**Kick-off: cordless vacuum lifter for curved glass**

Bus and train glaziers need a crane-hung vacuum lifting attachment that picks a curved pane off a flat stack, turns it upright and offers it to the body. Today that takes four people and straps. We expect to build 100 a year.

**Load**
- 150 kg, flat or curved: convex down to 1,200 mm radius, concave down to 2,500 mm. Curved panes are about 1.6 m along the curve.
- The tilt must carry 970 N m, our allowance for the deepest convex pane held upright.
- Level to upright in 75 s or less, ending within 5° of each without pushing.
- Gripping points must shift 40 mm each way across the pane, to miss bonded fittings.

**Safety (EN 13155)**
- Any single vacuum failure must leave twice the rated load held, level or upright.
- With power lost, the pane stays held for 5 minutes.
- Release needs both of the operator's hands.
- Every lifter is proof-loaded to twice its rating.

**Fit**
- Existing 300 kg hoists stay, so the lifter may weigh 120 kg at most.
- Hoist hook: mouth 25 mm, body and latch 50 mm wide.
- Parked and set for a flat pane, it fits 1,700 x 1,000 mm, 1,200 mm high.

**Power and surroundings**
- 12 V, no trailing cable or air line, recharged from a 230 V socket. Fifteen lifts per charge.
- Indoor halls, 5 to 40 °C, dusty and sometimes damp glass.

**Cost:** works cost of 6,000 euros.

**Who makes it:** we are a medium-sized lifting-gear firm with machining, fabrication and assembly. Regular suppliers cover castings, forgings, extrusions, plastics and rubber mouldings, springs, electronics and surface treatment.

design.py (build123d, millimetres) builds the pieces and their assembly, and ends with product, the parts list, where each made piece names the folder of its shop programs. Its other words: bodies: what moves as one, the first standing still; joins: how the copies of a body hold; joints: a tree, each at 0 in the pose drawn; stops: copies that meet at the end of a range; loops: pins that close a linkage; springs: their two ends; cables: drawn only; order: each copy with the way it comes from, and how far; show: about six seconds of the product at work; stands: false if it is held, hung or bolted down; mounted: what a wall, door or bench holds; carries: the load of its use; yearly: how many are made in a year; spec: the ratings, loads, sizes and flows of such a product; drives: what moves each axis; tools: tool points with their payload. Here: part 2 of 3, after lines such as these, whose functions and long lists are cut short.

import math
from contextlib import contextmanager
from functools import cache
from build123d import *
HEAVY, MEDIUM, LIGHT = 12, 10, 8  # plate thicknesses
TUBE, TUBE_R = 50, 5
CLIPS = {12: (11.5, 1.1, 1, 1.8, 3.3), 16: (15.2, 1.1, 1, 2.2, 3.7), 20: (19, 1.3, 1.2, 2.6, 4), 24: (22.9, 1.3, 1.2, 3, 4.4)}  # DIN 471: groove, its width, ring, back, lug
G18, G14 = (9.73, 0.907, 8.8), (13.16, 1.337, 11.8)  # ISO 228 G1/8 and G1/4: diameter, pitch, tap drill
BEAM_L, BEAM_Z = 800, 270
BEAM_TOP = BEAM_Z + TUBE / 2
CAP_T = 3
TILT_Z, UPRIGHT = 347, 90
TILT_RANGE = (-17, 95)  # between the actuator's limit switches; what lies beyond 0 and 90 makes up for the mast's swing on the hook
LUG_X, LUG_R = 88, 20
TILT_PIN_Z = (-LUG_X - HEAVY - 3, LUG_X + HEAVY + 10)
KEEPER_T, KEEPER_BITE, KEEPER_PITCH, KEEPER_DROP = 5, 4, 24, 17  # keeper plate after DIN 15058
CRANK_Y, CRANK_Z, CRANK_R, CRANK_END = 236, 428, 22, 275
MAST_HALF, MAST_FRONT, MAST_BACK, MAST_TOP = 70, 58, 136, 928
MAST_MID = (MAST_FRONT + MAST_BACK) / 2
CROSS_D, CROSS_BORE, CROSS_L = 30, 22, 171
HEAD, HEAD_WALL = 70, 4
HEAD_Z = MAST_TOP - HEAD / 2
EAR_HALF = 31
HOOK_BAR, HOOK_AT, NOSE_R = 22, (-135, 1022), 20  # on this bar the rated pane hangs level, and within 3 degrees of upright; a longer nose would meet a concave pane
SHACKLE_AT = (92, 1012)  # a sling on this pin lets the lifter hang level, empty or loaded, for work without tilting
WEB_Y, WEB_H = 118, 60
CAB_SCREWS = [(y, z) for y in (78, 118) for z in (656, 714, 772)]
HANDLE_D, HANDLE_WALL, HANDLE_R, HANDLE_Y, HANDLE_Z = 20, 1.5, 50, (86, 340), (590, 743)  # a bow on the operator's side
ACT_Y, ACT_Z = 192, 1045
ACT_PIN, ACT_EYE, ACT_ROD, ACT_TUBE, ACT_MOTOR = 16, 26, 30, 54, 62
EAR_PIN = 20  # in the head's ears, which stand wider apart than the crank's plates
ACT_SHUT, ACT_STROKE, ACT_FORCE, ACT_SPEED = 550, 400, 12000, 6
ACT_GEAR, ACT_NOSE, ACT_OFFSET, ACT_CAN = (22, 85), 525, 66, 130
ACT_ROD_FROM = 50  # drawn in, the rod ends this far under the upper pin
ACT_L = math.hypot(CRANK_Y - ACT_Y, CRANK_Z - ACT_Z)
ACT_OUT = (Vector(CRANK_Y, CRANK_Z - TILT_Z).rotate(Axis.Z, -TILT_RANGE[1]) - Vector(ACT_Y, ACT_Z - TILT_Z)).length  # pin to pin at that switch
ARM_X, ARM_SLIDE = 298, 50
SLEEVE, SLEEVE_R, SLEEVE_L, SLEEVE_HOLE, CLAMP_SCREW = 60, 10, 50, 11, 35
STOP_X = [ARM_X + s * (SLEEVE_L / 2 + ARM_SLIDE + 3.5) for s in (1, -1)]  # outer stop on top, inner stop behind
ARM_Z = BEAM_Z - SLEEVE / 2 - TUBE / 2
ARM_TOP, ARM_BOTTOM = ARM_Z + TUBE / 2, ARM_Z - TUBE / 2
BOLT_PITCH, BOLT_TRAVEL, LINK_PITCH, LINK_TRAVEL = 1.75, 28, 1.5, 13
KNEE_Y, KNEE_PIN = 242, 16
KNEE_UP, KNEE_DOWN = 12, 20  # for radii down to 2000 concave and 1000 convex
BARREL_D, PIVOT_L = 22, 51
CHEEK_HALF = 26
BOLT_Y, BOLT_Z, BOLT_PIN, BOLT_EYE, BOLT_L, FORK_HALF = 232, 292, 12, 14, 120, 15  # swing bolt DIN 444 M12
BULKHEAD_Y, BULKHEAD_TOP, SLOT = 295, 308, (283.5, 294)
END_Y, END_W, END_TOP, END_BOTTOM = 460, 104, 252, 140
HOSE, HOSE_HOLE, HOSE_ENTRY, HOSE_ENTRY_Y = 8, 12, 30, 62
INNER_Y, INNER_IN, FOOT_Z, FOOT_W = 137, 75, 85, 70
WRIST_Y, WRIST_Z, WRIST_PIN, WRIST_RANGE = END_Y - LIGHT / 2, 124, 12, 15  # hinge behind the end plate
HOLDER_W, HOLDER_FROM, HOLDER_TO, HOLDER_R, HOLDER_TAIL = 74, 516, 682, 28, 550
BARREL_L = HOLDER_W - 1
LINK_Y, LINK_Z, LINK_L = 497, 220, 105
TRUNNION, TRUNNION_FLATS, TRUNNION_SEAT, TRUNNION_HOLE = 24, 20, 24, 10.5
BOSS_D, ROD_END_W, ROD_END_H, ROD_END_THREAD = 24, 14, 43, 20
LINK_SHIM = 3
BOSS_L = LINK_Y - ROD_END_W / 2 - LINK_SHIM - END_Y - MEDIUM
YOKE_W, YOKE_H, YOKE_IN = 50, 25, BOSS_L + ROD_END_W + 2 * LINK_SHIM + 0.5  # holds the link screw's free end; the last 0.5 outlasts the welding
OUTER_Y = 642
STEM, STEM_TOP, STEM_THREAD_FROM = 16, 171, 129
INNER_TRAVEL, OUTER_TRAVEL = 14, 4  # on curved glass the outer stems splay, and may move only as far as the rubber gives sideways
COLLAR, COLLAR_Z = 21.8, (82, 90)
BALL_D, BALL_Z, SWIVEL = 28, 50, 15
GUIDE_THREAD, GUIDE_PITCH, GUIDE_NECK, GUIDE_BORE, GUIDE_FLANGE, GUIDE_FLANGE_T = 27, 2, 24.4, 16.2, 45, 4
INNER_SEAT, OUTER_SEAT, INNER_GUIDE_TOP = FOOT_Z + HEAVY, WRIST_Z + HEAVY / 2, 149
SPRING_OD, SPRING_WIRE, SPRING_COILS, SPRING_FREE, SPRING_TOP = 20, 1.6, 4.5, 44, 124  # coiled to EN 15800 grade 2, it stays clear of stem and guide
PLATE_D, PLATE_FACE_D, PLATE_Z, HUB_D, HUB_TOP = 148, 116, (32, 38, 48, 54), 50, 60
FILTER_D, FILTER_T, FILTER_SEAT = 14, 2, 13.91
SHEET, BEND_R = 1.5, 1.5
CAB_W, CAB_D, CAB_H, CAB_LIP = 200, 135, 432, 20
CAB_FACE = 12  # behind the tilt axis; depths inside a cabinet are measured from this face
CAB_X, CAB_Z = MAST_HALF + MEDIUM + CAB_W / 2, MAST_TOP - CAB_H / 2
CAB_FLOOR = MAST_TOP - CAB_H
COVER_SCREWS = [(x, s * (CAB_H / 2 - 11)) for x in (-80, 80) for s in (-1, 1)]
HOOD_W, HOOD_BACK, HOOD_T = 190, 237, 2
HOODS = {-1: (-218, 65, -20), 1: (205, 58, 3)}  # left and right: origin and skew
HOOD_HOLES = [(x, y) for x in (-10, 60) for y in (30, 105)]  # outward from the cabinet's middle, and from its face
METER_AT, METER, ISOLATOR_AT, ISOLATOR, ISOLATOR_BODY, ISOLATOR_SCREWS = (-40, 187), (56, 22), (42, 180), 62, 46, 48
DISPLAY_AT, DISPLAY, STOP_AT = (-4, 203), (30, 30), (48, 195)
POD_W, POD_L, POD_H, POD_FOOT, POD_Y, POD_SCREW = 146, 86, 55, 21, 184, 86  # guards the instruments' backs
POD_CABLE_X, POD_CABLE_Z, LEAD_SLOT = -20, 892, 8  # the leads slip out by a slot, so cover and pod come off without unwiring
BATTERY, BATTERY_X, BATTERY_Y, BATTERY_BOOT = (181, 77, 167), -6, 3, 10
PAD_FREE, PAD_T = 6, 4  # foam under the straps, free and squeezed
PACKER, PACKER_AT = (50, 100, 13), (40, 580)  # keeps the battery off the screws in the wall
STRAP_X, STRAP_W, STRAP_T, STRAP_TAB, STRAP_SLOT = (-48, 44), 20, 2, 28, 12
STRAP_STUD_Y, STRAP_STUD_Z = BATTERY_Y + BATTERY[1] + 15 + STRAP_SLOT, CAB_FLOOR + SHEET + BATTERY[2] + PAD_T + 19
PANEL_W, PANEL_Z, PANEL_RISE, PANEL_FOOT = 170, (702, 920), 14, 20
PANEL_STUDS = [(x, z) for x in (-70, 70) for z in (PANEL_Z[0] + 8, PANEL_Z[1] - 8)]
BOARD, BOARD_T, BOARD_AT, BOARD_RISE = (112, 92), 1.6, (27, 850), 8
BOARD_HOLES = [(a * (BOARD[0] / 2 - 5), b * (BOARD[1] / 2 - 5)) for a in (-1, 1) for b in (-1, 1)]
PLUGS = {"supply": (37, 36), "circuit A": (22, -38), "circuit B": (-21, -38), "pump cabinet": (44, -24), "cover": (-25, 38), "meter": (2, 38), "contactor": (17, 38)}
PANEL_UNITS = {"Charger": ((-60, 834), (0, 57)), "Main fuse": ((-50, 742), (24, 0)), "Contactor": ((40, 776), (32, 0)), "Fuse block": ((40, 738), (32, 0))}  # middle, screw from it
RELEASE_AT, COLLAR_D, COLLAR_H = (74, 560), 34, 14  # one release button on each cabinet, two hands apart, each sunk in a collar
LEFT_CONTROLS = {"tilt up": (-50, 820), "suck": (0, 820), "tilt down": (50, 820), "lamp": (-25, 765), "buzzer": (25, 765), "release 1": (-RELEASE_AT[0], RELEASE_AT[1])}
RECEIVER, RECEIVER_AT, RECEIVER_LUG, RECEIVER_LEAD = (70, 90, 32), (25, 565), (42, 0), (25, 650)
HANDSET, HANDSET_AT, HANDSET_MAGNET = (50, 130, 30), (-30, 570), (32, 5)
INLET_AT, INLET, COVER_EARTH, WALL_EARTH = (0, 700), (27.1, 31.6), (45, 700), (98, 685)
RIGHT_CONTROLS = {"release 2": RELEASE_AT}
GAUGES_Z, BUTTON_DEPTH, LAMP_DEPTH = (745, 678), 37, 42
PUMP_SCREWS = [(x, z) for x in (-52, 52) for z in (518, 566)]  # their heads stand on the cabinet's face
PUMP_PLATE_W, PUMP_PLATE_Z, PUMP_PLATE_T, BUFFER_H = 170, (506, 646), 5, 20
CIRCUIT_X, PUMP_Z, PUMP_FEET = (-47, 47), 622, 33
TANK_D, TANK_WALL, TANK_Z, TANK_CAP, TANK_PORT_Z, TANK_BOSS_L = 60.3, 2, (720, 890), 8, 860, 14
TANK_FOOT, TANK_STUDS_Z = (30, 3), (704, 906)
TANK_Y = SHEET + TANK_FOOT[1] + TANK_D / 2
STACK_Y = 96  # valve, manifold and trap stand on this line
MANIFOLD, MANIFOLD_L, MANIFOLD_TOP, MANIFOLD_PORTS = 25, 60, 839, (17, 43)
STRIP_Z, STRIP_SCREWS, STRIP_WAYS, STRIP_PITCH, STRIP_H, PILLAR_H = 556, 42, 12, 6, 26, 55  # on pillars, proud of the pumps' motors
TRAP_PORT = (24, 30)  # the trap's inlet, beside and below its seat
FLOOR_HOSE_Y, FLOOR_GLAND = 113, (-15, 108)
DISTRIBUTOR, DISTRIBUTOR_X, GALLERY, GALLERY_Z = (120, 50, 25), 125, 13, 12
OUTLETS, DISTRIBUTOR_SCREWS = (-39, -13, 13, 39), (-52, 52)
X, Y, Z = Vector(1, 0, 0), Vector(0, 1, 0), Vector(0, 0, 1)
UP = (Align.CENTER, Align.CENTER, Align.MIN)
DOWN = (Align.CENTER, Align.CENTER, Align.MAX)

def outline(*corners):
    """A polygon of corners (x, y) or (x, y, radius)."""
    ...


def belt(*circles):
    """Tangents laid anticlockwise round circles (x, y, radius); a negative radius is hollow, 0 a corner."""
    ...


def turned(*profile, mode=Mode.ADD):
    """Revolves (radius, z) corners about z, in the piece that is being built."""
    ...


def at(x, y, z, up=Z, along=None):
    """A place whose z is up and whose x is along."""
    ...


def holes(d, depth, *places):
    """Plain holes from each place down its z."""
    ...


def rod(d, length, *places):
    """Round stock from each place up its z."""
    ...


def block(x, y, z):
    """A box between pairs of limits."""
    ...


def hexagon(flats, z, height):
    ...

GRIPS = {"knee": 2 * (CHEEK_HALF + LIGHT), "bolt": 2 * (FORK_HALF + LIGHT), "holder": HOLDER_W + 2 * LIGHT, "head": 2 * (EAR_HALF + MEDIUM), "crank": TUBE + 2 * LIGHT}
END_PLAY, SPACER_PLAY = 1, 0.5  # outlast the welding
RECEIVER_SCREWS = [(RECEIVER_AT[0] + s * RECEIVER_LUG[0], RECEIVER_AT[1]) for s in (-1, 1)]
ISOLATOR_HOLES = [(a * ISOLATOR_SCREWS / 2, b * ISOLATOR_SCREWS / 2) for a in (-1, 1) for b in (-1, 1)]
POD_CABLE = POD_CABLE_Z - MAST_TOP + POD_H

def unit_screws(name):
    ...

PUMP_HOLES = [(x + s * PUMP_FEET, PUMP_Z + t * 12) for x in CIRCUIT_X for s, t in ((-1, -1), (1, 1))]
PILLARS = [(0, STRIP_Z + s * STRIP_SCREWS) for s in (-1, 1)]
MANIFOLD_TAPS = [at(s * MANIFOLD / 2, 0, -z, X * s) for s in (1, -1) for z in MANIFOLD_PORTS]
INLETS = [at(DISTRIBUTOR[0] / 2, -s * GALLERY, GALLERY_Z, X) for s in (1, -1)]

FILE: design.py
def flange_nut(d, flats, height, flange):
    with BuildPart() as part:
        turned((d / 2, 0), (flange / 2, 0), (flange / 2, 1.1), (flats / 2, height / 3), (d / 2, height / 3))
        hexagon(flats, 1, height - 1)
        holes(d, height, (0, 0, height))
    return part.part


def make_ring_terminal():
    with BuildPart() as terminal:
        rod(12, 0.8)
        block((0, 12), (-2, 2), (0, 0.8))
        rod(4.4, 12, at(11, 0, 2.2, X))
        holes(6.4, 0.8, (0, 0, 0.8))
    return terminal.part


def circlip(d):
    groove, _, t, back, lug = CLIPS[d]
    with BuildPart() as clip:
        with BuildSketch():
            with Locations((0, back / 4)):
                Circle(groove / 2 + 0.75 * back)
            with Locations((0, -groove / 2 - lug / 2 + 0.5)):
                RectangleRounded(10, lug + 1, 1)
            Circle(groove / 2, mode=Mode.SUBTRACT)
            Rectangle(3, d, align=(Align.CENTER, Align.MAX), mode=Mode.SUBTRACT)
        extrude(amount=t)
    return clip.part


def make_weld_stud():
    with BuildPart() as stud:
        turned((0, 0), (3.75, 0), (3.75, 0.75), (3.5, 1), (2.7, 1), (2.7, 2), (3, 2), (3, 11.5), (2.5, 12), (0, 12))
    return stud.part


def make_link_rod():
    with BuildPart() as part:
        turned((0, -LINK_L), (4.4, -LINK_L), (5, 0.6 - LINK_L), (5, 0), (0, 0))
    return part.part


def make_swing_bolt():
    with BuildPart() as bolt:
        Sphere(12.5)
        Box(BOLT_EYE, 25, 25, mode=Mode.INTERSECT)
        turned((0, -BOLT_L), (5, -BOLT_L), (6, 1 - BOLT_L), (6, -8), (0, -8))
        holes(BOLT_PIN, 2 * BOLT_EYE, at(BOLT_EYE, 0, 0, X))
    return bolt.part


def make_rod_end():
    with BuildPart() as body:
        rod(26, 10.5, at(0, -5.25, 0, Y))
        fillet(body.edges().filter_by(GeomType.CIRCLE), 1.5)
        turned((0, -ROD_END_H), (7.5, -ROD_END_H), (7.5, -19), (4.5, -11), (0, -11))
        hexagon(17, -ROD_END_H, 6.5)
        holes(10, ROD_END_THREAD + 1, at(0, 0, -ROD_END_H, -Z))
        Sphere(9.56, mode=Mode.SUBTRACT)
    return body.part


def make_rod_end_ball():
    with BuildPart() as ball:
        Sphere(9.53)
        Box(20, ROD_END_W, 20, mode=Mode.INTERSECT)
        holes(10, 20, at(0, 10, 0, Y))
    return ball.part


def make_o_ring():
    with BuildPart() as seal:
        Torus(BALL_D / 2 + 1, 1)
    return seal.part


def make_filter_disc():
    with BuildPart() as disc:
        rod(FILTER_D, FILTER_T)
    return disc.part


def make_grease_nipple():
    with BuildPart() as nipple:
        turned((0, -3.8), (3, -3.8), (3, 3), (2, 4), (2, 5.5), (3.25, 7), (2.2, 10), (0, 10))
        hexagon(7, 0, 3)
    return nipple.part


def grommet(hole, bore, outside, t, lip):
    """The panel lies from z = 0 down to -t."""
    with BuildPart() as part:
        rod(outside, lip, (0, 0, 0), (0, 0, -t - lip))
        fillet(part.edges(), 0.4 * lip)
        rod(hole, t, (0, 0, -t))
        holes(bore, t + 2 * lip, (0, 0, lip))
        fillet(part.edges().filter_by(GeomType.CIRCLE).filter_by(lambda e: abs(e.radius - bore / 2) < 0.01), 0.2 * lip)
    return part.part


def make_battery_pad():
    with BuildPart() as pad:
        Box(STRAP_W, 60, PAD_FREE, align=DOWN)
    return pad.part


def make_battery_packer():
    with BuildPart() as packer:
        Box(*PACKER, align=UP)
    return packer.part


def make_handle_plug():
    """The tube's end is z = 0."""
    r = HANDLE_D / 2 - HANDLE_WALL + 0.3
    with BuildPart() as cap:
        turned((r - 2, 0), (r - 2, -11), (r - 1, -11), (r, -10), (r, 0), (HANDLE_D / 2 - 0.2, 0), (HANDLE_D / 2 - 0.2, 2), (r, 3), (0, 3), (0, 0))
    return cap.part


def make_pillar():
    with BuildPart() as pillar:
        hexagon(7, 0, PILLAR_H)
        rod(4, 6, (0, 0, -6))
        holes(4, 9, (0, 0, PILLAR_H))
    return pillar.part


def make_cable_gland():
    with BuildPart() as gland:
        turned((4.2, -8), (8, -8), (8, 7), (10, 7), (10, 19), (7, 24), (4.2, 24))
        hexagon(19, 0, 4)
        holes(8.4, 10, (0, 0, 5))
    return gland.part


def make_buffer():
    with BuildPart() as buffer:
        rod(20, BUFFER_H)
        holes(6, 6, at(0, 0, BUFFER_H), at(0, 0, 0, -Z))
    return buffer.part


# ---------------------------------------------------------------- bought units; the actuator's z runs from its upper pin to its rod


TIE_BOLTS = [Pos(s * 31, 20 - ACT_OFFSET, ACT_GEAR[1] - 40) for s in (-1, 1)]


def make_actuator_housing():
    (top, bottom), side = ACT_GEAR, ACT_TUBE + 2
    with BuildPart() as housing:
        with BuildSketch(Plane.XY.offset(top)):
            add(belt((8 - side / 2, side / 2 - 8, 8), (-side / 2 - 30, -25, -30), (0, -ACT_OFFSET, ACT_MOTOR / 2 + 5), (side / 2 + 30, -25, -30), (side / 2 - 8, side / 2 - 8, 8)))
        extrude(amount=bottom - top)
        fillet(housing.edges().group_by(Axis.Z)[0], 5)
        extrude(Plane.YZ * belt((0, 0, 17), (20, top + 1, 0), (-20, top + 1, 0)), ACT_EYE / 2, both=True)
        with BuildSketch(Plane.XY.offset(bottom)):
            RectangleRounded(ACT_TUBE, ACT_TUBE, 14)
        extrude(amount=ACT_NOSE - bottom - 16)
        with BuildSketch(Plane.XY.offset(ACT_NOSE - 16)):
            RectangleRounded(side, side, 15)
        extrude(amount=16)  # end cap with the wiper
        fillet(housing.edges().group_by(Axis.Z)[-1], 4)
        rod(ACT_MOTOR, ACT_CAN, (0, -ACT_OFFSET, bottom))
        with Locations(*TIE_BOLTS):
            add(make_actuator_tie_bolt(), mode=Mode.SUBTRACT)
        holes(ACT_ROD + 0.2, ACT_NOSE - ACT_ROD_FROM + 5, (0, 0, ACT_NOSE))
        holes(EAR_PIN, ACT_EYE, at(ACT_EYE / 2, 0, 0, X))
    return housing.part


def make_actuator_tie_bolt():
    with BuildPart() as bolt:
        rod(5, 80)
        hexagon(10, 0, 6)
        hexagon(9, 70, 10)
    return bolt.part


def make_actuator_rod():
    """Origin on the lower pin."""
    with BuildPart() as part:
        turned((0, ACT_ROD_FROM - ACT_SHUT), (ACT_ROD / 2, ACT_ROD_FROM - ACT_SHUT), (ACT_ROD / 2, 14), (ACT_ROD / 2 - 3, 17), (0, 17))
        with Locations(*[(s * (ACT_EYE + 10) / 2, 0, 0) for s in (-1, 1)]):
            Box(10, 40, 40, mode=Mode.SUBTRACT)
        holes(ACT_PIN, ACT_ROD, at(ACT_ROD / 2, 0, 0, X))
    return part.part


ELBOW_HIGH, INLET_HIGH, ELBOW_REACH = 15, 15.5, 23.5


def push_in_elbow(thread, length, flats, tube, body, high, reach):
    """Seats on z = 0; the tube goes in from +x."""
    with BuildPart() as elbow:
        rod(thread[0], length, (0, 0, -length))
        hexagon(flats, 0, 5)
        rod(body - 3, high)
        rod(body, reach + body / 2, at(-body / 2, 0, high, X))
        holes(tube + 0.2, 12, at(reach, 0, high, X))
        holes(0.7 * tube, reach, at(reach, 0, high, X))
        holes(0.7 * tube, high + length, (0, 0, high))
    return elbow.part


def make_plug():
    with BuildPart() as plug:
        rod(G18[0], 6, (0, 0, -6))
        hexagon(14, 0, 4)
    return plug.part


def make_cup_valve():
    with BuildPart() as valve:
        rod(G18[0], 6, (0, 0, -6))
        hexagon(17, 0, 24)
        rod(14, 38)
        rod(8, 12, at(0, 0, 13, -Y))
        block((-3, 3), (-16, -11), (8, 30))  # lever
        holes(5.5, 44, (0, 0, 38))
        holes(HOSE + 0.2, 12, (0, 0, 38))
    return valve.part


def make_check_valve():
    with BuildPart() as valve:
        rod(G14[0], 7, (0, 0, -7))
        hexagon(17, 0, 18)
        rod(13, 30)
        rod(14, 31, at(-7, 0, 30, X))
        holes(HOSE + 0.2, 12, at(24, 0, 30, X))
        holes(5.5, 24, at(24, 0, 30, X))
        holes(5.5, 37, (0, 0, 30))
    return valve.part


VALVE_REACH = STACK_Y - TANK_Y - TANK_D / 2 - TANK_BOSS_L + 4


def make_vacuum_valve():
    """Origin in the middle of its body: tank at -y, cups below, vent at +y, its two coils above."""
    reach = VALVE_REACH
    with BuildPart() as valve:
        Box(28, 28, 28)
        rod(20, reach, at(0, 0, 0, -Y))
        rod(G14[0], reach + 7, at(0, 0, 0, -Y))
        rod(16, TANK_PORT_Z - MANIFOLD_TOP, at(0, 0, 0, -Z))
        rod(G18[0], TANK_PORT_Z - MANIFOLD_TOP + 6, at(0, 0, 0, -Z))
        rod(11, 23, at(0, 0, 0, Y))  # silencer
        block((-15, 15), (-13, 13), (14, 46))
        holes(4, reach + 7, at(0, 0, 0, Y))
        holes(5.5, TANK_PORT_Z - MANIFOLD_TOP + 10, (0, 0, 4))
    return valve.part


def make_vacuum_switch():
    with BuildPart() as switch:
        rod(G18[0], 6, (0, 0, -6))
        hexagon(19, 0, 8)
        turned((0, 8), (11, 8), (11, 32), (8, 36), (0, 36))
    return switch.part


def make_water_trap():
    """Hangs by its outlet, z down: the head with its inlet at -x, then the bowl."""
    aside, mouth = TRAP_PORT
    with BuildPart() as trap:
        rod(G18[0], 6, (0, 0, -6))
        hexagon(17, 0, 4)
        turned((0, 4), (14, 4), (14, 22), (13, 22), (13, 58, 5), (0, 58))
        rod(11, aside, at(0, 0, 12, -X))
        rod(14, mouth - 5, (-aside, 0, 5))
        holes(6, 22, (0, 0, 16))
        holes(5, aside, at(0, 0, 12, X))
        holes(6, mouth - 8, (-aside, 0, mouth))
        holes(HOSE + 0.2, 12, (-aside, 0, mouth))
    return trap.part


def make_pump():
    """Its foot lies on z = 0; the motor points to +y, the inlet to -y."""
    with BuildPart() as pump:
        block((-38, 38), (-19, 19), (0, 4))
        block((-27, 27), (-23, 23), (4, 58))  # crankcase
        rod(50, 86, at(0, 23, 31, Y))  # motor
        rod(18, 90, at(0, 23, 31, Y))
        with BuildSketch(Plane.XY.offset(58)):
            RectangleRounded(56, 50, 8)
        extrude(amount=22)  # diaphragm head
        rod(14, 12, at(0, -25, 69, -Y))
        rod(12, 16, at(0, 25, 69, Y))  # silencer
        holes(HOSE + 0.2, 12, at(0, -37, 69, -Y))
        holes(4.5, 4, (-PUMP_FEET, 12, 4), (PUMP_FEET, -12, 4))
    return pump.part


def make_battery():
    with BuildPart() as battery:
        Box(*BATTERY, align=UP)
        fillet(battery.edges(), 3)
        rod(20, BATTERY_BOOT, *[(s * 78, -18, BATTERY[2]) for s in (-1, 1)])  # terminals M5 under their boots
    return battery.part


def lugged(width, length, height, lug):
    """A housing on z = 0 with a lug at each of two sides."""
    dx, dy = lug
    with BuildPart() as unit:
        Box(width, length, height, align=UP)
        fillet(unit.edges().filter_by(Axis.Z), 2)
        with BuildSketch():
            SlotCenterToCenter(2 * (dx + dy), 12, rotation=90 if dy else 0)
        extrude(amount=3)
        holes(4.5, 3, (dx, dy, 3), (-dx, -dy, 3))
    return unit.part


def panel_unit(name, *size):
    return lugged(*size, PANEL_UNITS[name][1])


def make_handset():
    """Lies on its magnet, top to -y: stop, tilt up and down, suck and horn; it cannot release."""
    with BuildPart() as handset:
        Box(*HANDSET, align=UP)
        fillet(handset.edges().filter_by(Axis.Z), 8)
        fillet(handset.edges().group_by(Axis.Z)[-1], 3)
        rod(13, 2, *[(x, y, HANDSET[2]) for x in (-11, 11) for y in (-12, 14)])
        rod(24, 12, (0, 20 - HANDSET[1] / 2, HANDSET[2]))
        holes(*HANDSET_MAGNET, (0, 0, HANDSET_MAGNET[1]))
    return handset.part


def make_handset_magnet():
    with BuildPart() as magnet:
        rod(*HANDSET_MAGNET)
    return magnet.part


def make_terminal_strip():
    """Two rows of sockets, with their plugs."""
    with BuildPart() as strip:
        block((-12, 12), (-STRIP_SCREWS - 6, STRIP_SCREWS + 6), (0, 2))
        with Locations((0, 0, 2)), GridLocations(14, STRIP_PITCH, 2, STRIP_WAYS):
            Box(12, STRIP_PITCH - 0.5, STRIP_H - 2, align=UP)
        holes(4.5, 2, (0, STRIP_SCREWS, 2), (0, -STRIP_SCREWS, 2))
    return strip.part


def panel_barrel(d, depth, bezel, height):
    """Threaded body of a panel part; the panel's face is z = 0."""
    with BuildPart() as body:
        turned((0, -depth), (d / 2 - 2, -depth), (d / 2 - 2, -16), (d / 2, -16), (d / 2, 0), (bezel / 2, 0), (bezel / 2, height - 1), (bezel / 2 - 1, height), (0, height))
    return body.part


def make_release_button():
    with BuildPart() as button:
        add(panel_barrel(22, BUTTON_DEPTH, COLLAR_D, COLLAR_H))
        holes(COLLAR_D - 6, COLLAR_H - 2.2, (0, 0, COLLAR_H))
    return button.part


def panel_cap(d, z, height):
    with BuildPart() as cap:
        turned((0, z), (d / 2, z), (d / 2, z + height, 0.4 * min(height, 6)), (0, z + height))
    return cap.part


def make_gauge():
    with BuildPart() as case:
        add(panel_barrel(52, 26, 60, 5))
        holes(50, 3, (0, 0, 5))
    return case.part


def make_gauge_dial():
    with BuildPart() as dial:
        rod(50, 1, (0, 0, 2))
        block((-0.8, 0.8), (-4, 20), (3, 3.6))  # hand
    return dial.part


def snap_in(size, rim, depth, panel=HOOD_T, face=2):
    """A panel part with a barb at each side; the panel's face is z = 0."""
    half = size[0] / 2
    with BuildPart() as case:
        Box(size[0] + 2 * rim, size[1] + 2 * rim, face, align=UP)
        Box(*size, depth, align=DOWN)
        for s in (-1, 1):
            extrude(Plane.XZ * outline((s * half, -panel), (s * (half + 0.7), -panel), (s * half, -panel - 5)), 4, both=True)
    return case.part


def make_mains_inlet():
    with BuildPart() as inlet:
        add(snap_in(INLET, 2, 24, SHEET, 3))
        with BuildSketch(Plane.XY.offset(3)):
            add(outline((-12, 3, 1), (-12, -8), (-7, -13), (7, -13), (12, -8), (12, 3, 1)))
        extrude(amount=-17, mode=Mode.SUBTRACT)
        block((-11, 11), (6, 14), (3, 3.6))  # fuse drawer
        for x, y in ((-7, -3), (0, -7), (7, -3)):
            block((x - 1, x + 1), (y - 2, y + 2), (-14, 1))  # pin
            block((x - 0.4, x + 0.4), (y - 3.15, y + 3.15), (-32, -24))  # tab
    return inlet.part


def make_display_window():
    with BuildPart() as window:
        block((-13, 13), (-8, 14), (2, 2.6))
    return window.part


def make_isolator():
    with BuildPart() as body:
        with BuildSketch():
            RectangleRounded(ISOLATOR, ISOLATOR, 6)
        extrude(amount=6)
        rod(ISOLATOR_BODY, 22, (0, 0, -22))
        rod(8, 10, (0, -12, -32), (0, 12, -32))  # studs M8
        holes(4.5, 6, *[(x, y, 6) for x, y in ISOLATOR_HOLES])
        holes(10, 12, (0, 0, 6))
    return body.part


def make_isolator_knob():
    with BuildPart() as knob:
        turned((0, -6), (5, -6), (5, 6), (19, 6), (18, 15, 2), (0, 15))
        extrude(Rot(0, 0, 50) * (Plane.XZ * outline((-20, 8), (20, 8), (15, 36, 4), (-15, 36, 4))), 6, both=True)
    return knob.part


# ---------------------------------------------------------------- where each copy lies, what it moves with, and the way it goes in

places, bodies, joins, joints, loops, stops, springs, cables, order = {}, {"mast": []}, [], [], [], [], [], [], []
benches = [order]


def point(place, x=0, y=0, z=0):
    return [round(v, 3) for v in (place * Pos(x, y, z)).position]


def way(place, v):
    return [round(b - a, 3) + 0 for a, b in zip(point(place), point(place, *v))]


def copy_of(piece, place, body):
    places.setdefault(piece, []).append(place)
    name = f"{piece}-{len(places[piece])}"
    bodies.setdefault(body, []).append(name)
    return name


def put(names, side=None, travel=60, **more):
    benches[-1].append({"put": list(names), **({"from": list(side), "travel": travel} if side else {}), **more})
    return names


def fit(piece, body, place, side=Z, travel=60, joined_to=(), by="weld"):
    """Adds a copy, or several that lie alike; it comes from side, in its own coordinates."""
    many = place if isinstance(place, list) else [place]
    names = put([copy_of(piece, p, body) for p in many], side and way(many[0], side), travel)
    joins.extend([name, other, by] for name in names for other in joined_to)
    return names if isinstance(place, list) else names[0]


def fit_unit(pieces, body, place, side=Z, travel=60):
    return put([copy_of(piece, place, body) for piece in pieces], way(place, side), travel)


@contextmanager
def aside(name, side=None, travel=100, **more):
    """What is fitted inside is built on the bench, and goes in as one."""
    benches.append([])
    yield
    steps = benches.pop()
    benches[-1].append({"group": name, "steps": steps})
    put(["@" + name], side, travel, **more)


def joint(name, kind, on, moves, centre, axis, limits=None, **more):
    joints.append({"name": name, "type": kind, "on": on, "moves": moves, "at": list(centre), "axis": list(axis), **({"range": limits} if limits else {}), **more})


def pin_and_clip(piece, d, grip, body, middle):
    """A headed pin along the z of middle, and its circlip."""
    pin = fit(piece, body, middle * Pos(0, 0, -grip / 2), -Z, grip + 20)
    fit(f"Circlip {d}", body, middle * Pos(0, 0, grip / 2 + END_PLAY + 0.05), Z, 10)
    return pin


def beside(half, t, y, z, base=Location()):
    """The places of two plates that stand each side of x = 0."""
    return [base * at(x, y, z, X) for x in (-half - t, half)]


def lay_mast():
    with aside("mast"):
        left, right = beside(MAST_HALF, MEDIUM, 0, TILT_Z)
        side = fit("Mast side", "mast", left, None)
        cross = fit("Cross tube", "mast", at(-CROSS_L / 2, 0, TILT_Z, X), Z, 40, [side])
        head = fit("Head tube", "mast", at(-MAST_HALF, MAST_MID, HEAD_Z, X), Z, 40, [side])
        sides = [side, fit("Mast side", "mast", right, Z, 40, [cross, head])]
        ears = fit("Head ear", "mast", beside(EAR_HALF, MEDIUM, MAST_MID, MAST_TOP), Y, 60, [head])
        hook = fit("Lifting bar", "mast", at(-GRIPS["head"] / 2, *HOOK_AT, X), Z, 100, ears)
        fit("Head web", "mast", at(0, WEB_Y + LIGHT, MAST_TOP, -Y), Y, 150, [head, *ears])
        for s, ear, side in zip((-1, 1), ears, sides):
            fit("Gusset", "mast", at(s * (EAR_HALF + MEDIUM), MAST_MID + s * LIGHT / 2, MAST_TOP, Y * -s, X * s), X + Y, 40, [head, ear])
            fit("Gusset", "mast", at(s * MAST_HALF, MAST_MID + s * LIGHT / 2, MAST_TOP - HEAD, Y * -s, X * -s), X + Y, 30, [head, side])
        fit("Handle", "mast", at(HANDLE_D / 2 - MAST_HALF, HANDLE_Y[0], HANDLE_Z[0], X), Z, 20, sides[:1])
    fit("Handle plug", "mast", [at(HANDLE_D / 2 - MAST_HALF, HANDLE_Y[0], z, -Y) for z in HANDLE_Z], Z, 15, ["Handle-1"], "press")
    pin_and_clip("Head pin", EAR_PIN, GRIPS["head"], "mast", at(0, *SHACKLE_AT, -X))
    for s in (-1, 1):
        fit("Tilt bush", "mast", at(s * CROSS_L / 2, 0, TILT_Z, X * s), Z, 30, [cross], "press")
    fit("Grease nipple", "mast", at(0, CROSS_D / 2, TILT_Z, Y), Z, 15)
    return hook


def lay_beam():
    with aside("beam", -Z, 100):
        beam = fit("Crossbeam", "frame", at(0, 0, BEAM_Z, X), None)
        crank = fit("Crank tube", "frame", at(0, TUBE / 2, BEAM_Z, Y, -X), Z, 30, [beam])
        for s in (-1, 1):
            fit("Tube cap", "frame", at(s * (BEAM_L / 2 - CAP_T), 0, BEAM_Z, X * s), Z, 20, [beam])
        fit("Tube cap", "frame", at(0, CRANK_END - CAP_T, BEAM_Z, Y), Z, 20, [crank])
        for piece, place in zip(("Tilt lug", "Keeper lug"), beside(LUG_X, HEAVY, 0, TILT_Z)):
            fit(piece, "frame", place, Y, 30, [beam])
        web = fit("Crank web", "frame", at(0, CRANK_Y - CRANK_R + LIGHT + 6, BEAM_TOP, -Y), Y, 30, [crank])
        for s, place in zip((-1, 1), beside(TUBE / 2, LIGHT, CRANK_Y, CRANK_Z)):
            fit("Crank plate", "frame", place, Z * s, 30, [crank, web])
        fit("Crank rib", "frame", beside(TUBE / 2 - HEAVY, HEAVY, 0, BEAM_Z - TUBE / 2), -Y, 30, [beam, crank])
    fit("Tilt pin", "frame", at(0, 0, TILT_Z, X), Z, TILT_PIN_Z[1] - TILT_PIN_Z[0] + 10)
    keeper = at(LUG_X + HEAVY, 0, TILT_Z, X)
    fit("Keeper", "frame", keeper, -Y, 10)
    fit("Screw M5x12", "frame", [keeper * Pos(s * KEEPER_PITCH / 2, -KEEPER_DROP, KEEPER_T) for s in (-1, 1)], Z, 25)  # with threadlocker
    joint("tilt", "hinge", "mast", "frame", (0, 0, TILT_Z), -X, list(TILT_RANGE))
    return beam


ACT_WAY = Vector(0, CRANK_Y - ACT_Y, CRANK_Z - ACT_Z).normalized()
ACTUATOR = at(0, ACT_Y, ACT_Z, ACT_WAY)


def lay_actuator():
    parts = [copy_of("Actuator housing", ACTUATOR, "actuator"), copy_of("Actuator rod", ACTUATOR * Pos(0, 0, ACT_L), "rod")]
    parts += [copy_of("Actuator tie bolt", ACTUATOR * place, "actuator") for place in TIE_BOLTS]
    put(parts, Y, 150)
    for name, d, body, (y, z) in (("head", EAR_PIN, "mast", (ACT_Y, ACT_Z)), ("crank", ACT_PIN, "frame", (CRANK_Y, CRANK_Z))):
        for s in (-1, 1):
            fit(f"{name.title()} spacer", body, at(s * (ACT_EYE + SPACER_PLAY) / 2, y, z, X * s), X + Y * (0.5 * s), 60)
        pin_and_clip(f"{name.title()} pin", d, GRIPS[name], body, at(0, y, z, X))
    joint("actuator swing", "hinge", "mast", "actuator", (0, ACT_Y, ACT_Z), X)
    joint("actuator stroke", "slide", "actuator", "rod", (0, CRANK_Y, CRANK_Z), ACT_WAY, [round(ACT_SHUT - ACT_L, 1), round(ACT_OUT - ACT_L, 1)])
    loops.append({"between": ["rod", "frame"], "at": [0, CRANK_Y, CRANK_Z], "axis": [1, 0, 0]})


ELBOW_Z = STEM_TOP + ELBOW_HIGH
cup_ports = {}


def lay_cup(name, body, place, guide_piece, top, travel):
    """One cup with its stem, standing on place; its hose leaves along the x of place."""
    stem_body, cup_body = f"{name} stem", f"{name} cup"
    sleeve = fit(guide_piece, body, place, Z, 70)
    with aside(name, -Z, 100):
        plate = fit("Backing plate", cup_body, place, None)
        put([copy_of("Cup rubber", place, cup_body)], in_place="poured")  # pressed and cured onto the plate in its mould
        joins.append([f"Cup rubber-{len(places['Cup rubber'])}", plate, "overmould"])
        fit("Filter disc", cup_body, place * Pos(0, 0, PLATE_Z[0]), -Z, 25, [plate], "press")
        seal = fit("O-ring", cup_body, place * Pos(0, 0, BALL_Z), Z, 20)
        stem = fit("Stem", stem_body, place, Z, 40)
        fit("Gland", cup_body, place, Z, 135)  # with threadlocker
        spring = fit("Spring", stem_body, place * Pos(0, 0, COLLAR_Z[1]), Z, 95)
    cap = fit("Stem nut", stem_body, place * Pos(0, 0, top), Z, 45)
    fit("Elbow G18 8", stem_body, place * Pos(0, 0, STEM_TOP), Z, 12)  # all pipe threads are set with sealant
    joint(f"{name} height", "slide", body, stem_body, point(place, z=top), Z, [0, travel])
    joint(f"{name} swivel", "ball", stem_body, cup_body, point(place, z=BALL_Z), Z, {"tilt": [-SWIVEL, SWIVEL], "lean": [-SWIVEL, SWIVEL], "turn": [-180, 180]}, holds_by=[seal, stem])
    stops.extend([{"joint": f"{name} height", "at": 0, "between": [cap, sleeve]}, {"joint": f"{name} height", "at": travel, "between": [stem, sleeve]}])
    springs.append({"copy": spring, "from": [stem_body, point(place, z=COLLAR_Z[1])], "to": [body, point(place, z=SPRING_TOP)]})
    cup_ports[name] = place


def adjusting_nuts(names, on, centre, axis, pitch, travel):
    """Two nuts clamp a setting between them; returns how far each is run back to free it."""
    turn = round(360 * travel / pitch)
    for name, sense in zip(names, (-1, 1)):
        joint(name, "screw", on, name, centre, [sense * v + 0 for v in axis], [0, turn], pitch=pitch)
    return dict.fromkeys(names, turn)


def lay_outer_arm(name, arm, base, ear):
    """An outer arm along the +y of base, with its adjuster, holder, link and cup."""
    outer, washers, bolt, holder, trunnion, link = (f"{name} {b}" for b in ("arm", "washers", "swing bolt", "holder", "trunnion", "link"))
    nuts, link_nuts = (f"{name} push nut", f"{name} pull nut"), (f"{name} link nut", f"{name} link lock nut")
    out, across = way(base, Y), way(base, -X)
    with aside(outer, out, 80):
        plate = fit("Bulkhead", outer, base * at(0, BULKHEAD_Y + MEDIUM, ARM_Z, -Y), None)
        fit("Arm cheek", outer, beside(CHEEK_HALF, LIGHT, KNEE_Y, ARM_Z, base), -X, 30, [plate])
        tube = fit("Outer arm", outer, base * at(0, BULKHEAD_Y + MEDIUM, ARM_Z, Y), Z, 30, [plate])
        gusset = fit("Hinge gusset", outer, base * at(0, WRIST_Y + LIGHT / 2, WRIST_Z, -Y), -Y, 30, [tube])
        fit("Hinge barrel", outer, base * at(-BARREL_L / 2, WRIST_Y, WRIST_Z, X), -Y, 30, [gusset])
        end = fit("End plate", outer, base * at(0, END_Y + MEDIUM, ARM_Z, -Y), -Z, 30, [tube, gusset])
        fit("Tapped boss", outer, base * at(0, END_Y + MEDIUM, LINK_Z, Y), Z, 30, [end])
        fit("Link yoke", outer, base * Pos(0, END_Y + MEDIUM, LINK_Z), Y, 60, [end])
    pin_and_clip("Knee pin", KNEE_PIN, GRIPS["knee"], outer, base * at(0, KNEE_Y, ARM_Z, X))
    with aside(bolt, way(base, -Y), 62):
        fit("Swing bolt", bolt, base * at(0, BOLT_Y, BOLT_Z, -Y), None)
        fit("Nut M12", nuts[0], base * at(0, BULKHEAD_Y - 2.5, BOLT_Z, -Y), -Z, 80)
        fit("Washer M12", washers, base * at(0, BULKHEAD_Y, BOLT_Z, -Y), -Z, 80)
    for s in (-1, 1):
        fit("Bolt spacer", arm, base * at(s * (BOLT_EYE + SPACER_PLAY) / 2, BOLT_Y, BOLT_Z, X * s), Y * s, 40)
    pin_and_clip("Bolt pin", BOLT_PIN, GRIPS["bolt"], arm, base * at(0, BOLT_Y, BOLT_Z, X))
    washer = fit("Washer M12", washers, base * at(0, BULKHEAD_Y + MEDIUM, BOLT_Z, Y))
    fit("Nut M12", nuts[1], base * at(0, BULKHEAD_Y + MEDIUM + 2.5, BOLT_Z, Y))
    freed = adjusting_nuts(nuts, bolt, point(base, 0, BULKHEAD_Y, BOLT_Z), out, BOLT_PITCH, BOLT_TRAVEL)
    joint(f"{name} curve", "hinge", arm, outer, point(base, 0, KNEE_Y, ARM_Z), across, [-KNEE_UP, KNEE_DOWN], holds_by=[washer, plate], after=freed)
    stops.append({"joint": f"{name} curve", "at": -KNEE_UP, "between": [plate, ear]})
    joint(f"{name} slot", "slide", outer, washers, point(base, 0, BULKHEAD_Y, BOLT_Z), Z)
    joint(f"{name} bolt travel", "slide", washers, bolt, point(base, 0, BULKHEAD_Y, BOLT_Z), out)
    loops.append({"between": [bolt, arm], "at": point(base, 0, BOLT_Y, BOLT_Z), "axis": across})

    with aside(holder, -Z, 50):
        blade = fit("Holder", holder, base * Pos(0, OUTER_Y, WRIST_Z - HEAVY / 2), None)
        for s, place in zip((-1, 1), beside(HOLDER_W / 2, LIGHT, WRIST_Y, WRIST_Z, base)):
            fit("Holder cheek", holder, place, Z * s, 30, [blade])
    pin_and_clip("Holder pin", WRIST_PIN, GRIPS["holder"], holder, base * at(0, WRIST_Y, WRIST_Z, X))
    pivot = pin_and_clip("Trunnion", TRUNNION, GRIPS["holder"], trunnion, base * at(0, LINK_Y, WRIST_Z, X))
    eye = base * Pos(0, LINK_Y, LINK_Z)
    with aside(link, Z, 60):
        put([copy_of("Rod end", eye, link), copy_of("Rod end ball", eye, outer)])
        fit("Link rod", link, eye * Pos(0, 0, ROD_END_THREAD - ROD_END_H - 2), -Z, 30)  # with threadlocker
        fit("Long nut M10", link_nuts[0], base * Pos(0, LINK_Y, WRIST_Z + TRUNNION_FLATS / 2), -Z, 80)
    fit("Link shim", outer, [base * at(0, LINK_Y + y, LINK_Z, -Y) for y in (-ROD_END_W / 2, ROD_END_W / 2 + LINK_SHIM)], Y, 40)
    fit("Link screw", outer, base * at(0, END_Y + MEDIUM + YOKE_IN + MEDIUM, LINK_Z, Y), Z, 60)  # with threadlocker
    seat = fit("Nut M10", link_nuts[1], base * at(0, LINK_Y, WRIST_Z - TRUNNION_FLATS / 2, -Z), Z, 35)
    freed = adjusting_nuts(link_nuts, link, point(base, 0, LINK_Y, WRIST_Z), -Z, LINK_PITCH, LINK_TRAVEL)
    joint(f"{name} angle", "hinge", outer, holder, point(base, 0, WRIST_Y, WRIST_Z), across, [-WRIST_RANGE, WRIST_RANGE], holds_by=[seat, pivot], after=freed)
    joint(f"{name} link swing", "hinge", outer, link, point(eye), across)
    joint(f"{name} link travel", "slide", link, trunnion, point(base, 0, LINK_Y, WRIST_Z), -Z)
    loops.append({"between": [trunnion, holder], "at": point(base, 0, LINK_Y, WRIST_Z), "axis": across})
    lay_cup(f"{name} outer", holder, base * Pos(0, OUTER_Y, 0) * Rot(0, 0, 180), "Outer guide", OUTER_SEAT + GUIDE_FLANGE_T, OUTER_TRAVEL)


SIDES, ENDS = {-1: "left", 1: "right"}, {-1: "front", 1: "rear"}


def quarter(side, end):
    return Pos(side * ARM_X, 0, 0) * Rot(0, 0, 90 - 90 * end)

def lay_arm(side, beam):
    arm, x, ears = f"{SIDES[side]} arm", side * ARM_X, {}
    with aside(arm, X * side, 140):
        tube = fit("Inner arm", arm, at(x, 0, ARM_Z, -Y), None)
        sleeve = fit("Sleeve", arm, at(x, 0, BEAM_Z, X), Y, 30, [tube])
        fit("Tapped boss", arm, at(x, SLEEVE / 2, BEAM_Z, Y), Z, 30, [sleeve])
        for end in ENDS:
            base = quarter(side, end)
            fit("Pivot sleeve", arm, base * at(-PIVOT_L / 2, KNEE_Y, ARM_Z, X), Z, 60, [tube])
            ears[end] = fit("Adjuster ear", arm, beside(FORK_HALF, LIGHT, BOLT_Y, BOLT_Z, base), Y, 30, [tube])
            hanger = fit("Hanger", arm, Pos(x, end * INNER_Y, INNER_SEAT), -Z, 30, [tube])
            fit("Foot", arm, at(x - side * INNER_IN, end * INNER_Y, FOOT_Z, Z, X * side), -Z, 30, [hanger])
    fit("Arm grommet", arm, [at(x, end * HOSE_ENTRY_Y, ARM_BOTTOM, -Z) for end in ENDS], Z, 15, [tube], "snap")
    with aside(f"{arm} clamp", Y, 30):
        clamp = fit("Screw M10x35", arm, at(x, TUBE / 2 + CLAMP_SCREW, BEAM_Z, Y), None)
        fit("Nut M10", arm, at(x, SLEEVE / 2 + BOSS_L, BEAM_Z, Y), -Z, 30)  # locks it
    outer = fit("Screw M4x6", "frame", at(side * STOP_X[0], 0, BEAM_TOP), Z, 15)
    inner = fit("Screw M4x6", "frame", at(side * STOP_X[1], TUBE / 2, BEAM_Z, Y), Z, 15)
    joint(f"{SIDES[side]} spacing", "slide", "frame", arm, (x, 0, BEAM_Z), X * side, [-ARM_SLIDE, ARM_SLIDE], holds_by=[clamp, beam])
    stops.extend({"joint": f"{SIDES[side]} spacing", "at": limit, "between": [sleeve, stop]} for limit, stop in ((ARM_SLIDE, outer), (-ARM_SLIDE, inner)))
    for end in ENDS:
        name = f"{SIDES[side]} {ENDS[end]}"
        lay_outer_arm(name, arm, quarter(side, end), ears[end][0])
        lay_cup(f"{name} inner", arm, at(x - side * INNER_IN, end * INNER_Y, 0, Z, Y), "Inner guide", INNER_GUIDE_TOP, INNER_TRAVEL)


def in_cabinet(side, x, y, z, up=Y, along=None):
    """A place at x from that cabinet's middle and y from its face."""
    return at(side * CAB_X + x, CAB_FACE + y, z, up, along)


def reach_in(piece, many, lift, *joined):
    """Fits small parts inside a cabinet: off their seats by lift, clear of the lips, and out at the back."""
    for place in many:
        name, off = copy_of(piece, place, "mast"), Vector(way(place, (0, 0, lift)))
        z = (place.position + off).Z
        clear = min(max(z, CAB_FLOOR + 40), MAST_TOP - 48) - z
        put([name], path=[list(off), *([[0, 0, round(clear, 2)]] if clear else []), [0, round(CAB_FACE + CAB_D + 20 - place.position.Y - off.Y, 2), 0]])
        joins.extend([[name, *joined]] if joined else [])


def hood_place(side):
    x, y, skew = HOODS[side]
    return Pos(x, y, MAST_TOP) * Rot(0, 0, skew)


def lay_cabinet(side, piece, studs):
    with aside(piece, X * side, 40):
        shell = fit(piece, "mast", in_cabinet(side, 0, 0, CAB_Z), None)
        reach_in("Weld stud", studs, 15, shell, "weld")
        reach_in("Clinch nut M5", [in_cabinet(side, x, CAB_D - SHEET, CAB_Z - y, -Y) for x, y in COVER_SCREWS], 6, shell, "press")
        fit("Grommet", "mast", in_cabinet(side, -side * CAB_W / 2, MAST_MID - CAB_FACE, HEAD_Z, X * -side), Z, 10, [shell], "snap")
    fit("Screw M8x20", "mast", [at(side * MAST_HALF, y, z, X * -side) for y, z in CAB_SCREWS], Z, 35)
    reach_in("Flange nut M8", [at(side * (MAST_HALF + MEDIUM + SHEET), y, z, X * side) for y, z in CAB_SCREWS], 14)


def fit_panel_part(pieces, place, t=SHEET, nut_piece="Panel nut"):
    names = fit_unit(pieces, "mast", place, Z, 50)
    fit(nut_piece, "mast", place * at(0, 0, -t, -Z), Z, 45)
    return names


def lay_hood(side):
    base = hood_place(side)
    top = base * Pos(0, 0, HOOD_T)
    with aside(f"{SIDES[side]} hood", Z, 80):
        plate = fit(f"{SIDES[side].title()} hood", "mast", Pos(0, 0, MAST_TOP), None)
        fit("Weld stud", "mast", [in_cabinet(side, side * x, y, MAST_TOP, -Z) for x, y in HOOD_HOLES], Z, 20, [plate])
        if side < 0:
            fit("Battery meter", "mast", top * Pos(*METER_AT), Z, 30, [plate], "snap")
            joins.append([*fit_unit(["Isolator", "Isolator knob"], "mast", top * Pos(*ISOLATOR_AT)), "press"])  # one bought switch, whose knob turns
            fit("Button screw M4x16", "mast", [top * Pos(*ISOLATOR_AT, 6) * Pos(*p) for p in ISOLATOR_HOLES], Z, 40)
            fit("Lock nut M4", "mast", [base * Pos(*ISOLATOR_AT) * at(*p, 0, -Z) for p in ISOLATOR_HOLES], Z, 40)
        else:
            joins.append([fit_unit(["Vacuum display", "Display window"], "mast", top * Pos(*DISPLAY_AT))[0], plate, "snap"])
            fit_panel_part(["Stop button", "Stop cap"], top * Pos(*STOP_AT), HOOD_T)
    reach_in("Flange nut M6", [in_cabinet(side, side * x, y, MAST_TOP - SHEET, -Z) for x, y in HOOD_HOLES], 12)


def lay_pod(side):
    pod = hood_place(side) * Pos(0, POD_Y, -POD_H)
    with aside(f"{SIDES[side]} pod", path=[[0, 0, -45], [0, 100, 0]]):
        shell = fit("Pod", "mast", pod, None)
        fit("Clinch nut M4", "mast", [pod * at(s * POD_SCREW, 0, POD_H - SHEET, -Z) for s in (-1, 1)], Z, 60, [shell], "press")
        fit("Grommet", "mast", pod * at(POD_CABLE_X, -POD_L / 2, POD_CABLE, -Y), Z, 10, [shell], "snap")
    fit("Button screw M4x8", "mast", [pod * Pos(s * POD_SCREW, 0, POD_H + HOOD_T) for s in (-1, 1)], Z, 20)


PANEL_Y, COVER_Y = SHEET + PANEL_RISE, CAB_D + SHEET
EARTHS = {"wall": in_cabinet(-1, CAB_W / 2 - SHEET, *WALL_EARTH, -X, -Y), "cover": in_cabinet(-1, COVER_EARTH[0], CAB_D, COVER_EARTH[1], -Y, Z)}
EARTH_STACK = (("Washer M6", 1), ("Ring terminal", 2.6), ("Flange nut M6", 3.4))  # on a stud of its own, masked against the powder


def lay_battery_cabinet():
    wall_studs = [in_cabinet(-1, x, SHEET, STRAP_STUD_Z) for x in STRAP_X]
    floor_studs = [in_cabinet(-1, x, STRAP_STUD_Y, CAB_FLOOR + SHEET, Z) for x in STRAP_X]
    panel_studs = [in_cabinet(-1, x, SHEET, z) for x, z in PANEL_STUDS]
    lay_cabinet(-1, "Battery cabinet", wall_studs + panel_studs + floor_studs + [EARTHS["wall"]])
    for piece, z in EARTH_STACK:
        reach_in(piece, [EARTHS["wall"] * Pos(0, 0, z)], 14)
    lay_hood(-1)
    gland = in_cabinet(-1, *FLOOR_GLAND, CAB_FLOOR, -Z)
    fit("Cable gland", "mast", gland, Z, 20)
    reach_in("Gland nut", [gland * at(0, 0, -SHEET, -Z)], 10)
    reach_in("Battery packer", [in_cabinet(-1, CAB_W / 2 - SHEET, *PACKER_AT, -X)], 15, "Battery cabinet-1", "glue")
    battery = copy_of("Battery", in_cabinet(-1, BATTERY_X, BATTERY_Y + BATTERY[1] / 2, CAB_FLOOR + SHEET, Z), "mast")
    put([battery], path=[[0, 0, 1], [0, 11, 0], [0, 0, 24], [0, 150, 0]])
    for k, x in enumerate(STRAP_X, 1):
        with aside(f"strap {k}", path=[[0, STRAP_SLOT, 0], [0, 0, 26], [0, 150, 0]]):
            strap = fit("Battery strap", "mast", in_cabinet(-1, x, SHEET, CAB_FLOOR + SHEET, X), None)
            fit("Battery pad", "mast", in_cabinet(-1, x, BATTERY_Y + BATTERY[1] / 2, CAB_FLOOR + SHEET + BATTERY[2] + PAD_T, Z), -Z, 15, [strap], "glue")
    reach_in("Flange nut M6", [p * Pos(0, 0, STRAP_T) for p in wall_studs + floor_studs], 12)
    with aside("electrics", path=[[0, 20, 0], [0, 0, -15], [0, 140, 0]]):
        panel = fit("Electric panel", "mast", in_cabinet(-1, 0, SHEET, CAB_Z), None)
        fit("Clinch nut M4", "mast", [in_cabinet(-1, x, PANEL_Y - SHEET, z, -Y) for name in PANEL_UNITS for x, z in unit_screws(name)], Z, 20, [panel], "press")
        posts = [in_cabinet(-1, BOARD_AT[0] + x, PANEL_Y - SHEET, BOARD_AT[1] - y) for x, y in BOARD_HOLES]
        fit("Standoff", "mast", posts, -Z, 25, [panel], "press")
        for name, ((x, z), _) in PANEL_UNITS.items():
            fit(name, "mast", in_cabinet(-1, x, PANEL_Y, z))
        fit("Button screw M4x8", "mast", [in_cabinet(-1, x, PANEL_Y + 3, z) for name in PANEL_UNITS for x, z in unit_screws(name)])
        fit("Relay board", "mast", in_cabinet(-1, BOARD_AT[0], PANEL_Y - SHEET + BOARD_RISE, BOARD_AT[1]))
        fit("Screw M3x6", "mast", [p * Pos(0, 0, BOARD_RISE + BOARD_T) for p in posts], Z, 30)
    reach_in("Flange nut M6", [p * Pos(0, 0, SHEET) for p in panel_studs], 70)


PUMP_Y = SHEET + BUFFER_H + PUMP_PLATE_T


def lay_circuit(k, x):
    """Tank, check valve, release valve, manifold and water trap of one circuit."""
    manifold = in_cabinet(1, x, STACK_Y, MANIFOLD_TOP, Z, X * (1 - 2 * k))
    with aside(f"circuit {'AB'[k]}", path=[[0, 14, 0], [0, 0, -12], [0, 140, 0]]):
        tube = fit("Tank tube", "mast", in_cabinet(1, x, TANK_Y, TANK_Z[0], Z), None)
        fit("Tank boss", "mast", in_cabinet(1, x, TANK_Y + TANK_D / 2 - 4, TANK_PORT_Z), Z, 20, [tube])
        fit("Tank top", "mast", in_cabinet(1, x, TANK_Y, TANK_Z[1] - CAP_T, Z), Z, 20, [tube])
        fit("Tank bottom", "mast", in_cabinet(1, x, TANK_Y, TANK_Z[0], Z), -Z, 20, [tube])
        fit("Tank foot", "mast", in_cabinet(1, x, SHEET, sum(TANK_STUDS_Z) / 2), -Z, 20, [tube])
        fit("Check valve", "mast", in_cabinet(1, x, TANK_Y, TANK_Z[0], -Z, Y), Z, 20)
        fit("Vacuum valve", "mast", in_cabinet(1, x, STACK_Y, TANK_PORT_Z, Z), Y, 20)
        fit("Manifold", "mast", manifold, -Z, 20)
        fit("Water trap", "mast", manifold * at(0, 0, -MANIFOLD_L, -Z), Z, 20)
        fit("Vacuum switch", "mast", manifold * MANIFOLD_TAPS[k], Z, 20)
        fit("Elbow G18 4", "mast", at(*point(manifold * MANIFOLD_TAPS[1 - k]), X * (1 - 2 * k), (-Z, Y)[k]), Z, 20)
        fit("Warning switch", "mast", manifold * MANIFOLD_TAPS[2], Z, 20)
        fit(("Elbow G18 4", "Plug")[k], "mast", manifold * MANIFOLD_TAPS[3], Z, 20)


def lay_pump_cabinet():
    tank_studs = [in_cabinet(1, x, SHEET, z) for x in CIRCUIT_X for z in TANK_STUDS_Z]
    lay_cabinet(1, "Pump cabinet", tank_studs)
    lay_hood(1)
    fit("Grommet", "mast", [in_cabinet(1, x, FLOOR_HOSE_Y, CAB_FLOOR, -Z) for x in CIRCUIT_X], Z, 10, ["Pump cabinet-1"], "snap")
    for k, x in enumerate(CIRCUIT_X):
        lay_circuit(k, x)
        for z in TANK_STUDS_Z:
            nut_path = [[0, 10, 0], [-27 * (1 - 2 * k), 0, 0], [0, 55, 0], [0, 0, -25 * (z > CAB_Z + 100)], [0, 90, 0]]
            put([copy_of("Flange nut M6", in_cabinet(1, x, SHEET + TANK_FOOT[1], z), "mast")], path=[move for move in nut_path if any(move)])
    with aside("pumps", path=[[0, 5, 0], [0, 0, 16], [0, 150, 0]]):
        fit("Pump plate", "mast", in_cabinet(1, 0, SHEET + BUFFER_H, CAB_Z), None)
        fit("Buffer", "mast", [in_cabinet(1, x, SHEET, z) for x, z in PUMP_SCREWS], -Z, 20)
        fit("Button screw M6x10", "mast", [in_cabinet(1, x, PUMP_Y, z) for x, z in PUMP_SCREWS], Z, 20)
        fit("Pillar", "mast", [in_cabinet(1, x, PUMP_Y, z) for x, z in PILLARS], Z, 20)
        fit("Pump", "mast", [in_cabinet(1, x, PUMP_Y, PUMP_Z) for x in CIRCUIT_X])
        fit("Button screw M4x10", "mast", [in_cabinet(1, x, PUMP_Y + 4, z) for x, z in PUMP_HOLES], Z, 90)  # these and the buffers' screws with threadlocker
        fit("Terminal strip", "mast", in_cabinet(1, 0, PUMP_Y + PILLAR_H, STRIP_Z))
        fit("Button screw M4x8", "mast", [in_cabinet(1, x, PUMP_Y + PILLAR_H + 2, z) for x, z in PILLARS])
    fit("Button screw M6x6", "mast", [in_cabinet(1, x, 0, z, -Y) for x, z in PUMP_SCREWS], Z, 20)


def lay_cover(side):
    with aside(f"{SIDES[side]} cover", path=[[0, 22, 0], [0, 0, -12], [0, 24, 0]]):
        plate = fit(("Battery cover", "Pump cover")[side > 0], "mast", in_cabinet(side, 0, CAB_D, CAB_Z), None)
        if side < 0:
            fit("Weld stud", "mast", EARTHS["cover"], Z, 20, [plate])
            for piece, z in EARTH_STACK:
                fit(piece, "mast", EARTHS["cover"] * Pos(0, 0, z), Z, 20)
            fit("Mains inlet", "mast", in_cabinet(side, INLET_AT[0], COVER_Y, INLET_AT[1]), Z, 50, [plate], "snap")
            fit("Clinch nut M4", "mast", [in_cabinet(side, x, CAB_D, z, -Y) for x, z in RECEIVER_SCREWS], Z, 20, [plate], "press")
            fit("Grommet", "mast", in_cabinet(side, RECEIVER_LEAD[0], COVER_Y, RECEIVER_LEAD[1]), Z, 10, [plate], "snap")
            fit("Receiver", "mast", in_cabinet(side, RECEIVER_AT[0], COVER_Y, RECEIVER_AT[1]))
            fit("Button screw M4x8", "mast", [in_cabinet(side, x, COVER_Y + 3, z) for x, z in RECEIVER_SCREWS])
        fit("Grommet", "mast", in_cabinet(side, POD_CABLE_X, COVER_Y, POD_CABLE_Z), Z, 10, [plate], "snap")
        kinds = {"tilt": ["Push button", "Button cap"], "suck": ["Suck button", "Suck cap"], "release": ["Release button", "Release cap"], "lamp": ["Green lamp"], "buzzer": ["Buzzer"]}
        for name, (x, z) in (RIGHT_CONTROLS if side > 0 else LEFT_CONTROLS).items():
            fit_panel_part(kinds[name.split()[0]], in_cabinet(side, x, COVER_Y, z), nut_piece="Lamp nut" if name in ("lamp", "buzzer") else "Panel nut")
        for z in GAUGES_Z * (side > 0):
            joins.append([*fit_panel_part(["Gauge", "Gauge dial"], in_cabinet(side, 0, COVER_Y, z), nut_piece="Gauge ring"), "press"])  # one bought gauge
    fit("Button screw M5x8", "mast", [in_cabinet(side, x, COVER_Y, CAB_Z - y) for x, y in COVER_SCREWS], Z, 15)
    if side > 0:
        parked = in_cabinet(side, HANDSET_AT[0], COVER_Y, HANDSET_AT[1])
        joins.append([fit_unit(["Handset magnet", "Handset"], "mast", parked, Z, 20)[0], plate, "magnet"])


def lay_distributor():
    base = at(DISTRIBUTOR_X, TUBE / 2, BEAM_Z, Y)
    with aside("distributor", Y, 40):
        fit("Distributor", "frame", base, None)
        for s, inlet in zip((1, -1), INLETS):
            fit("Elbow G14 8", "frame", base * inlet * Rot(0, 0, 135), Z, 15)
            fit("Cup valve", "frame", [base * Pos(x, -s * GALLERY, DISTRIBUTOR[2]) * Rot(0, 0, 90 - 90 * s) for x in OUTLETS], Z, 15)
    fit("Screw M4x30", "frame", [base * Pos(x, 0, DISTRIBUTOR[2]) for x in DISTRIBUTOR_SCREWS], Z, 70)


HOOK = lay_mast()
BEAM = lay_beam()
for each in SIDES:
    lay_arm(each, BEAM)
lay_distributor()
lay_actuator()
lay_battery_cabinet()
lay_pump_cabinet()
for each in SIDES:
    lay_cover(each)
    lay_pod(each)


# ---------------------------------------------------------------- cables and hoses
# Rails:
#   BATTERY  12 V 24 Ah, through the 40 A main fuse and the isolator to the fuse block; 10 mm2. The charger (3 A) feeds it ahead of the isolator.
#   MAINS    230 V, for charging only: fused inlet, 2 x 0.75 mm2 to the charger; an earth wire each to the cabinet and to its cover.
#   TILT     12 V 22 A: 30 A fuse, reversing contactor, 2 x 2.5 mm2 to the actuator, plugged at the contactor. Its limit switches lie in the motor's leads; its screw is the brake.
#   PUMPS    12 V 2 x 4 A: 15 A fuse, relay board (7.5 A fuses, K1 and K2), a cable for each circuit (2 x 0.75 + 7 x 0.34 mm2) through the head to the terminal strip.
#   CONTROL  12 V 1.5 A: 3 A fuse on the board; 12 x 0.25 mm2 to the battery cover, 4 x 0.34 mm2 through the head. Meter, display and radio receiver hang on it.
#     Suck     sets both valves (0.5 A each) and the latching relays K5 and K6; each feeds one circuit's vacuum switch, which runs its pump.
#              Valves and relays keep their state without current: a held pane stays held, and a released one stays free.
#     Release  takes a hand on each cabinet. Button 1, held for 2 s, switches the plus of the vent coils (K3); button 2 switches their minus (K4). Neither relay holds itself.
#     Warning  K7 lights the green lamp only by a current through both warning switches and the rest contacts of K3 and K4. Without it, the board's buzzer sounds while suck is set.
#              K5 and K6 also arm the power-loss buzzer, which is silent when the lifter is switched off after a release.
#     Stop     lies ahead of the tilt buttons and of release button 1: it drops the contactor, and leaves the cups under vacuum.
#     Radio    The receiver's relays lie in parallel with the tilt and suck buttons, so that the operator stands clear of the pane; the handset's stop, or a lost signal, drops them all.
#              Release has no relay there: one hand could span two keys on a handset.
# Vacuum, in each circuit: pump, check valve, tank, valve, manifold (two switches, gauge), water trap, distributor, four shut-off valves, four stems and cups.

RED, DARK, EARTH, CIRCUIT_HOSES = "red rubber", "black rubber", "#8fb82a plastic", ("light grey plastic", "#9db4c8 plastic")


def run(d, finish, *corners, radius=3.6):
    """A cable over corners (x, y, z), which it rounds by radius x d; a body's name among them says what carries the following ones."""
    body, marks = "mast", []
    for corner in corners:
        if isinstance(corner, str):
            body = corner
        else:
            marks.append((body, Vector(*corner)))
    legs = [b - a for (_, a), (_, b) in zip(marks, marks[1:])]
    cuts = [0, *(radius * d * math.tan(math.radians(a.get_angle(b)) / 2) for a, b in zip(legs, legs[1:])), 0]
    fits = [min(1, leg.length / (a + b + 1e-9)) for leg, a, b in zip(legs, cuts, cuts[1:])]
    cuts = [cut * min(fits[max(k - 1, 0):k + 1]) for k, cut in enumerate(cuts)]
    through = []
    for k, leg in enumerate(legs):
        heading = leg.normalized()
        for body, p in ((marks[k][0], marks[k][1] + heading * cuts[k]), (marks[k + 1][0], marks[k + 1][1] - heading * cuts[k + 1])):
            if not through or (p - Vector(through[-1][1])).length > 1:
                through.append([body, [round(v, 2) for v in p], [round(v, 4) for v in heading]])
    cables.append({"d": d, "finish": finish, "through": through})


def inside(side, *corners):
    """Corners with x from that cabinet's middle and y from its face."""
    return [point(in_cabinet(side, *corner)) for corner in corners]


def wire(side, d, finish, *corners, then=(), radius=3.6):
    run(d, finish, *inside(side, *corners), *then, radius=radius)


def plug(name, y=PANEL_Y - SHEET + BOARD_RISE + BOARD_T):
    return (BOARD_AT[0] + PLUGS[name][0], y, BOARD_AT[1] - PLUGS[name][1])


def control(name, behind=0, dx=0, dz=0):
    """At the back of a button, lamp or buzzer."""
    x, z = {**LEFT_CONTROLS, **RIGHT_CONTROLS}[name]
    return (x + dx, COVER_Y - (LAMP_DEPTH if name in ("lamp", "buzzer") else BUTTON_DEPTH) - behind, z + dz)


def to_pod(side, dx, dz, y, *under_hood):
    """From depth y in the cabinet through both grommets, dx and dz off their middles, to corners under the hood."""
    x, z, hood = POD_CABLE_X + dx, POD_CABLE_Z + dz, hood_place(side)
    return [*inside(side, (x, y, z), (x, COVER_Y + 12, z)), point(hood, x, POD_Y - POD_L / 2 - 12, z - MAST_TOP), *(point(hood, *p) for p in under_hood)]
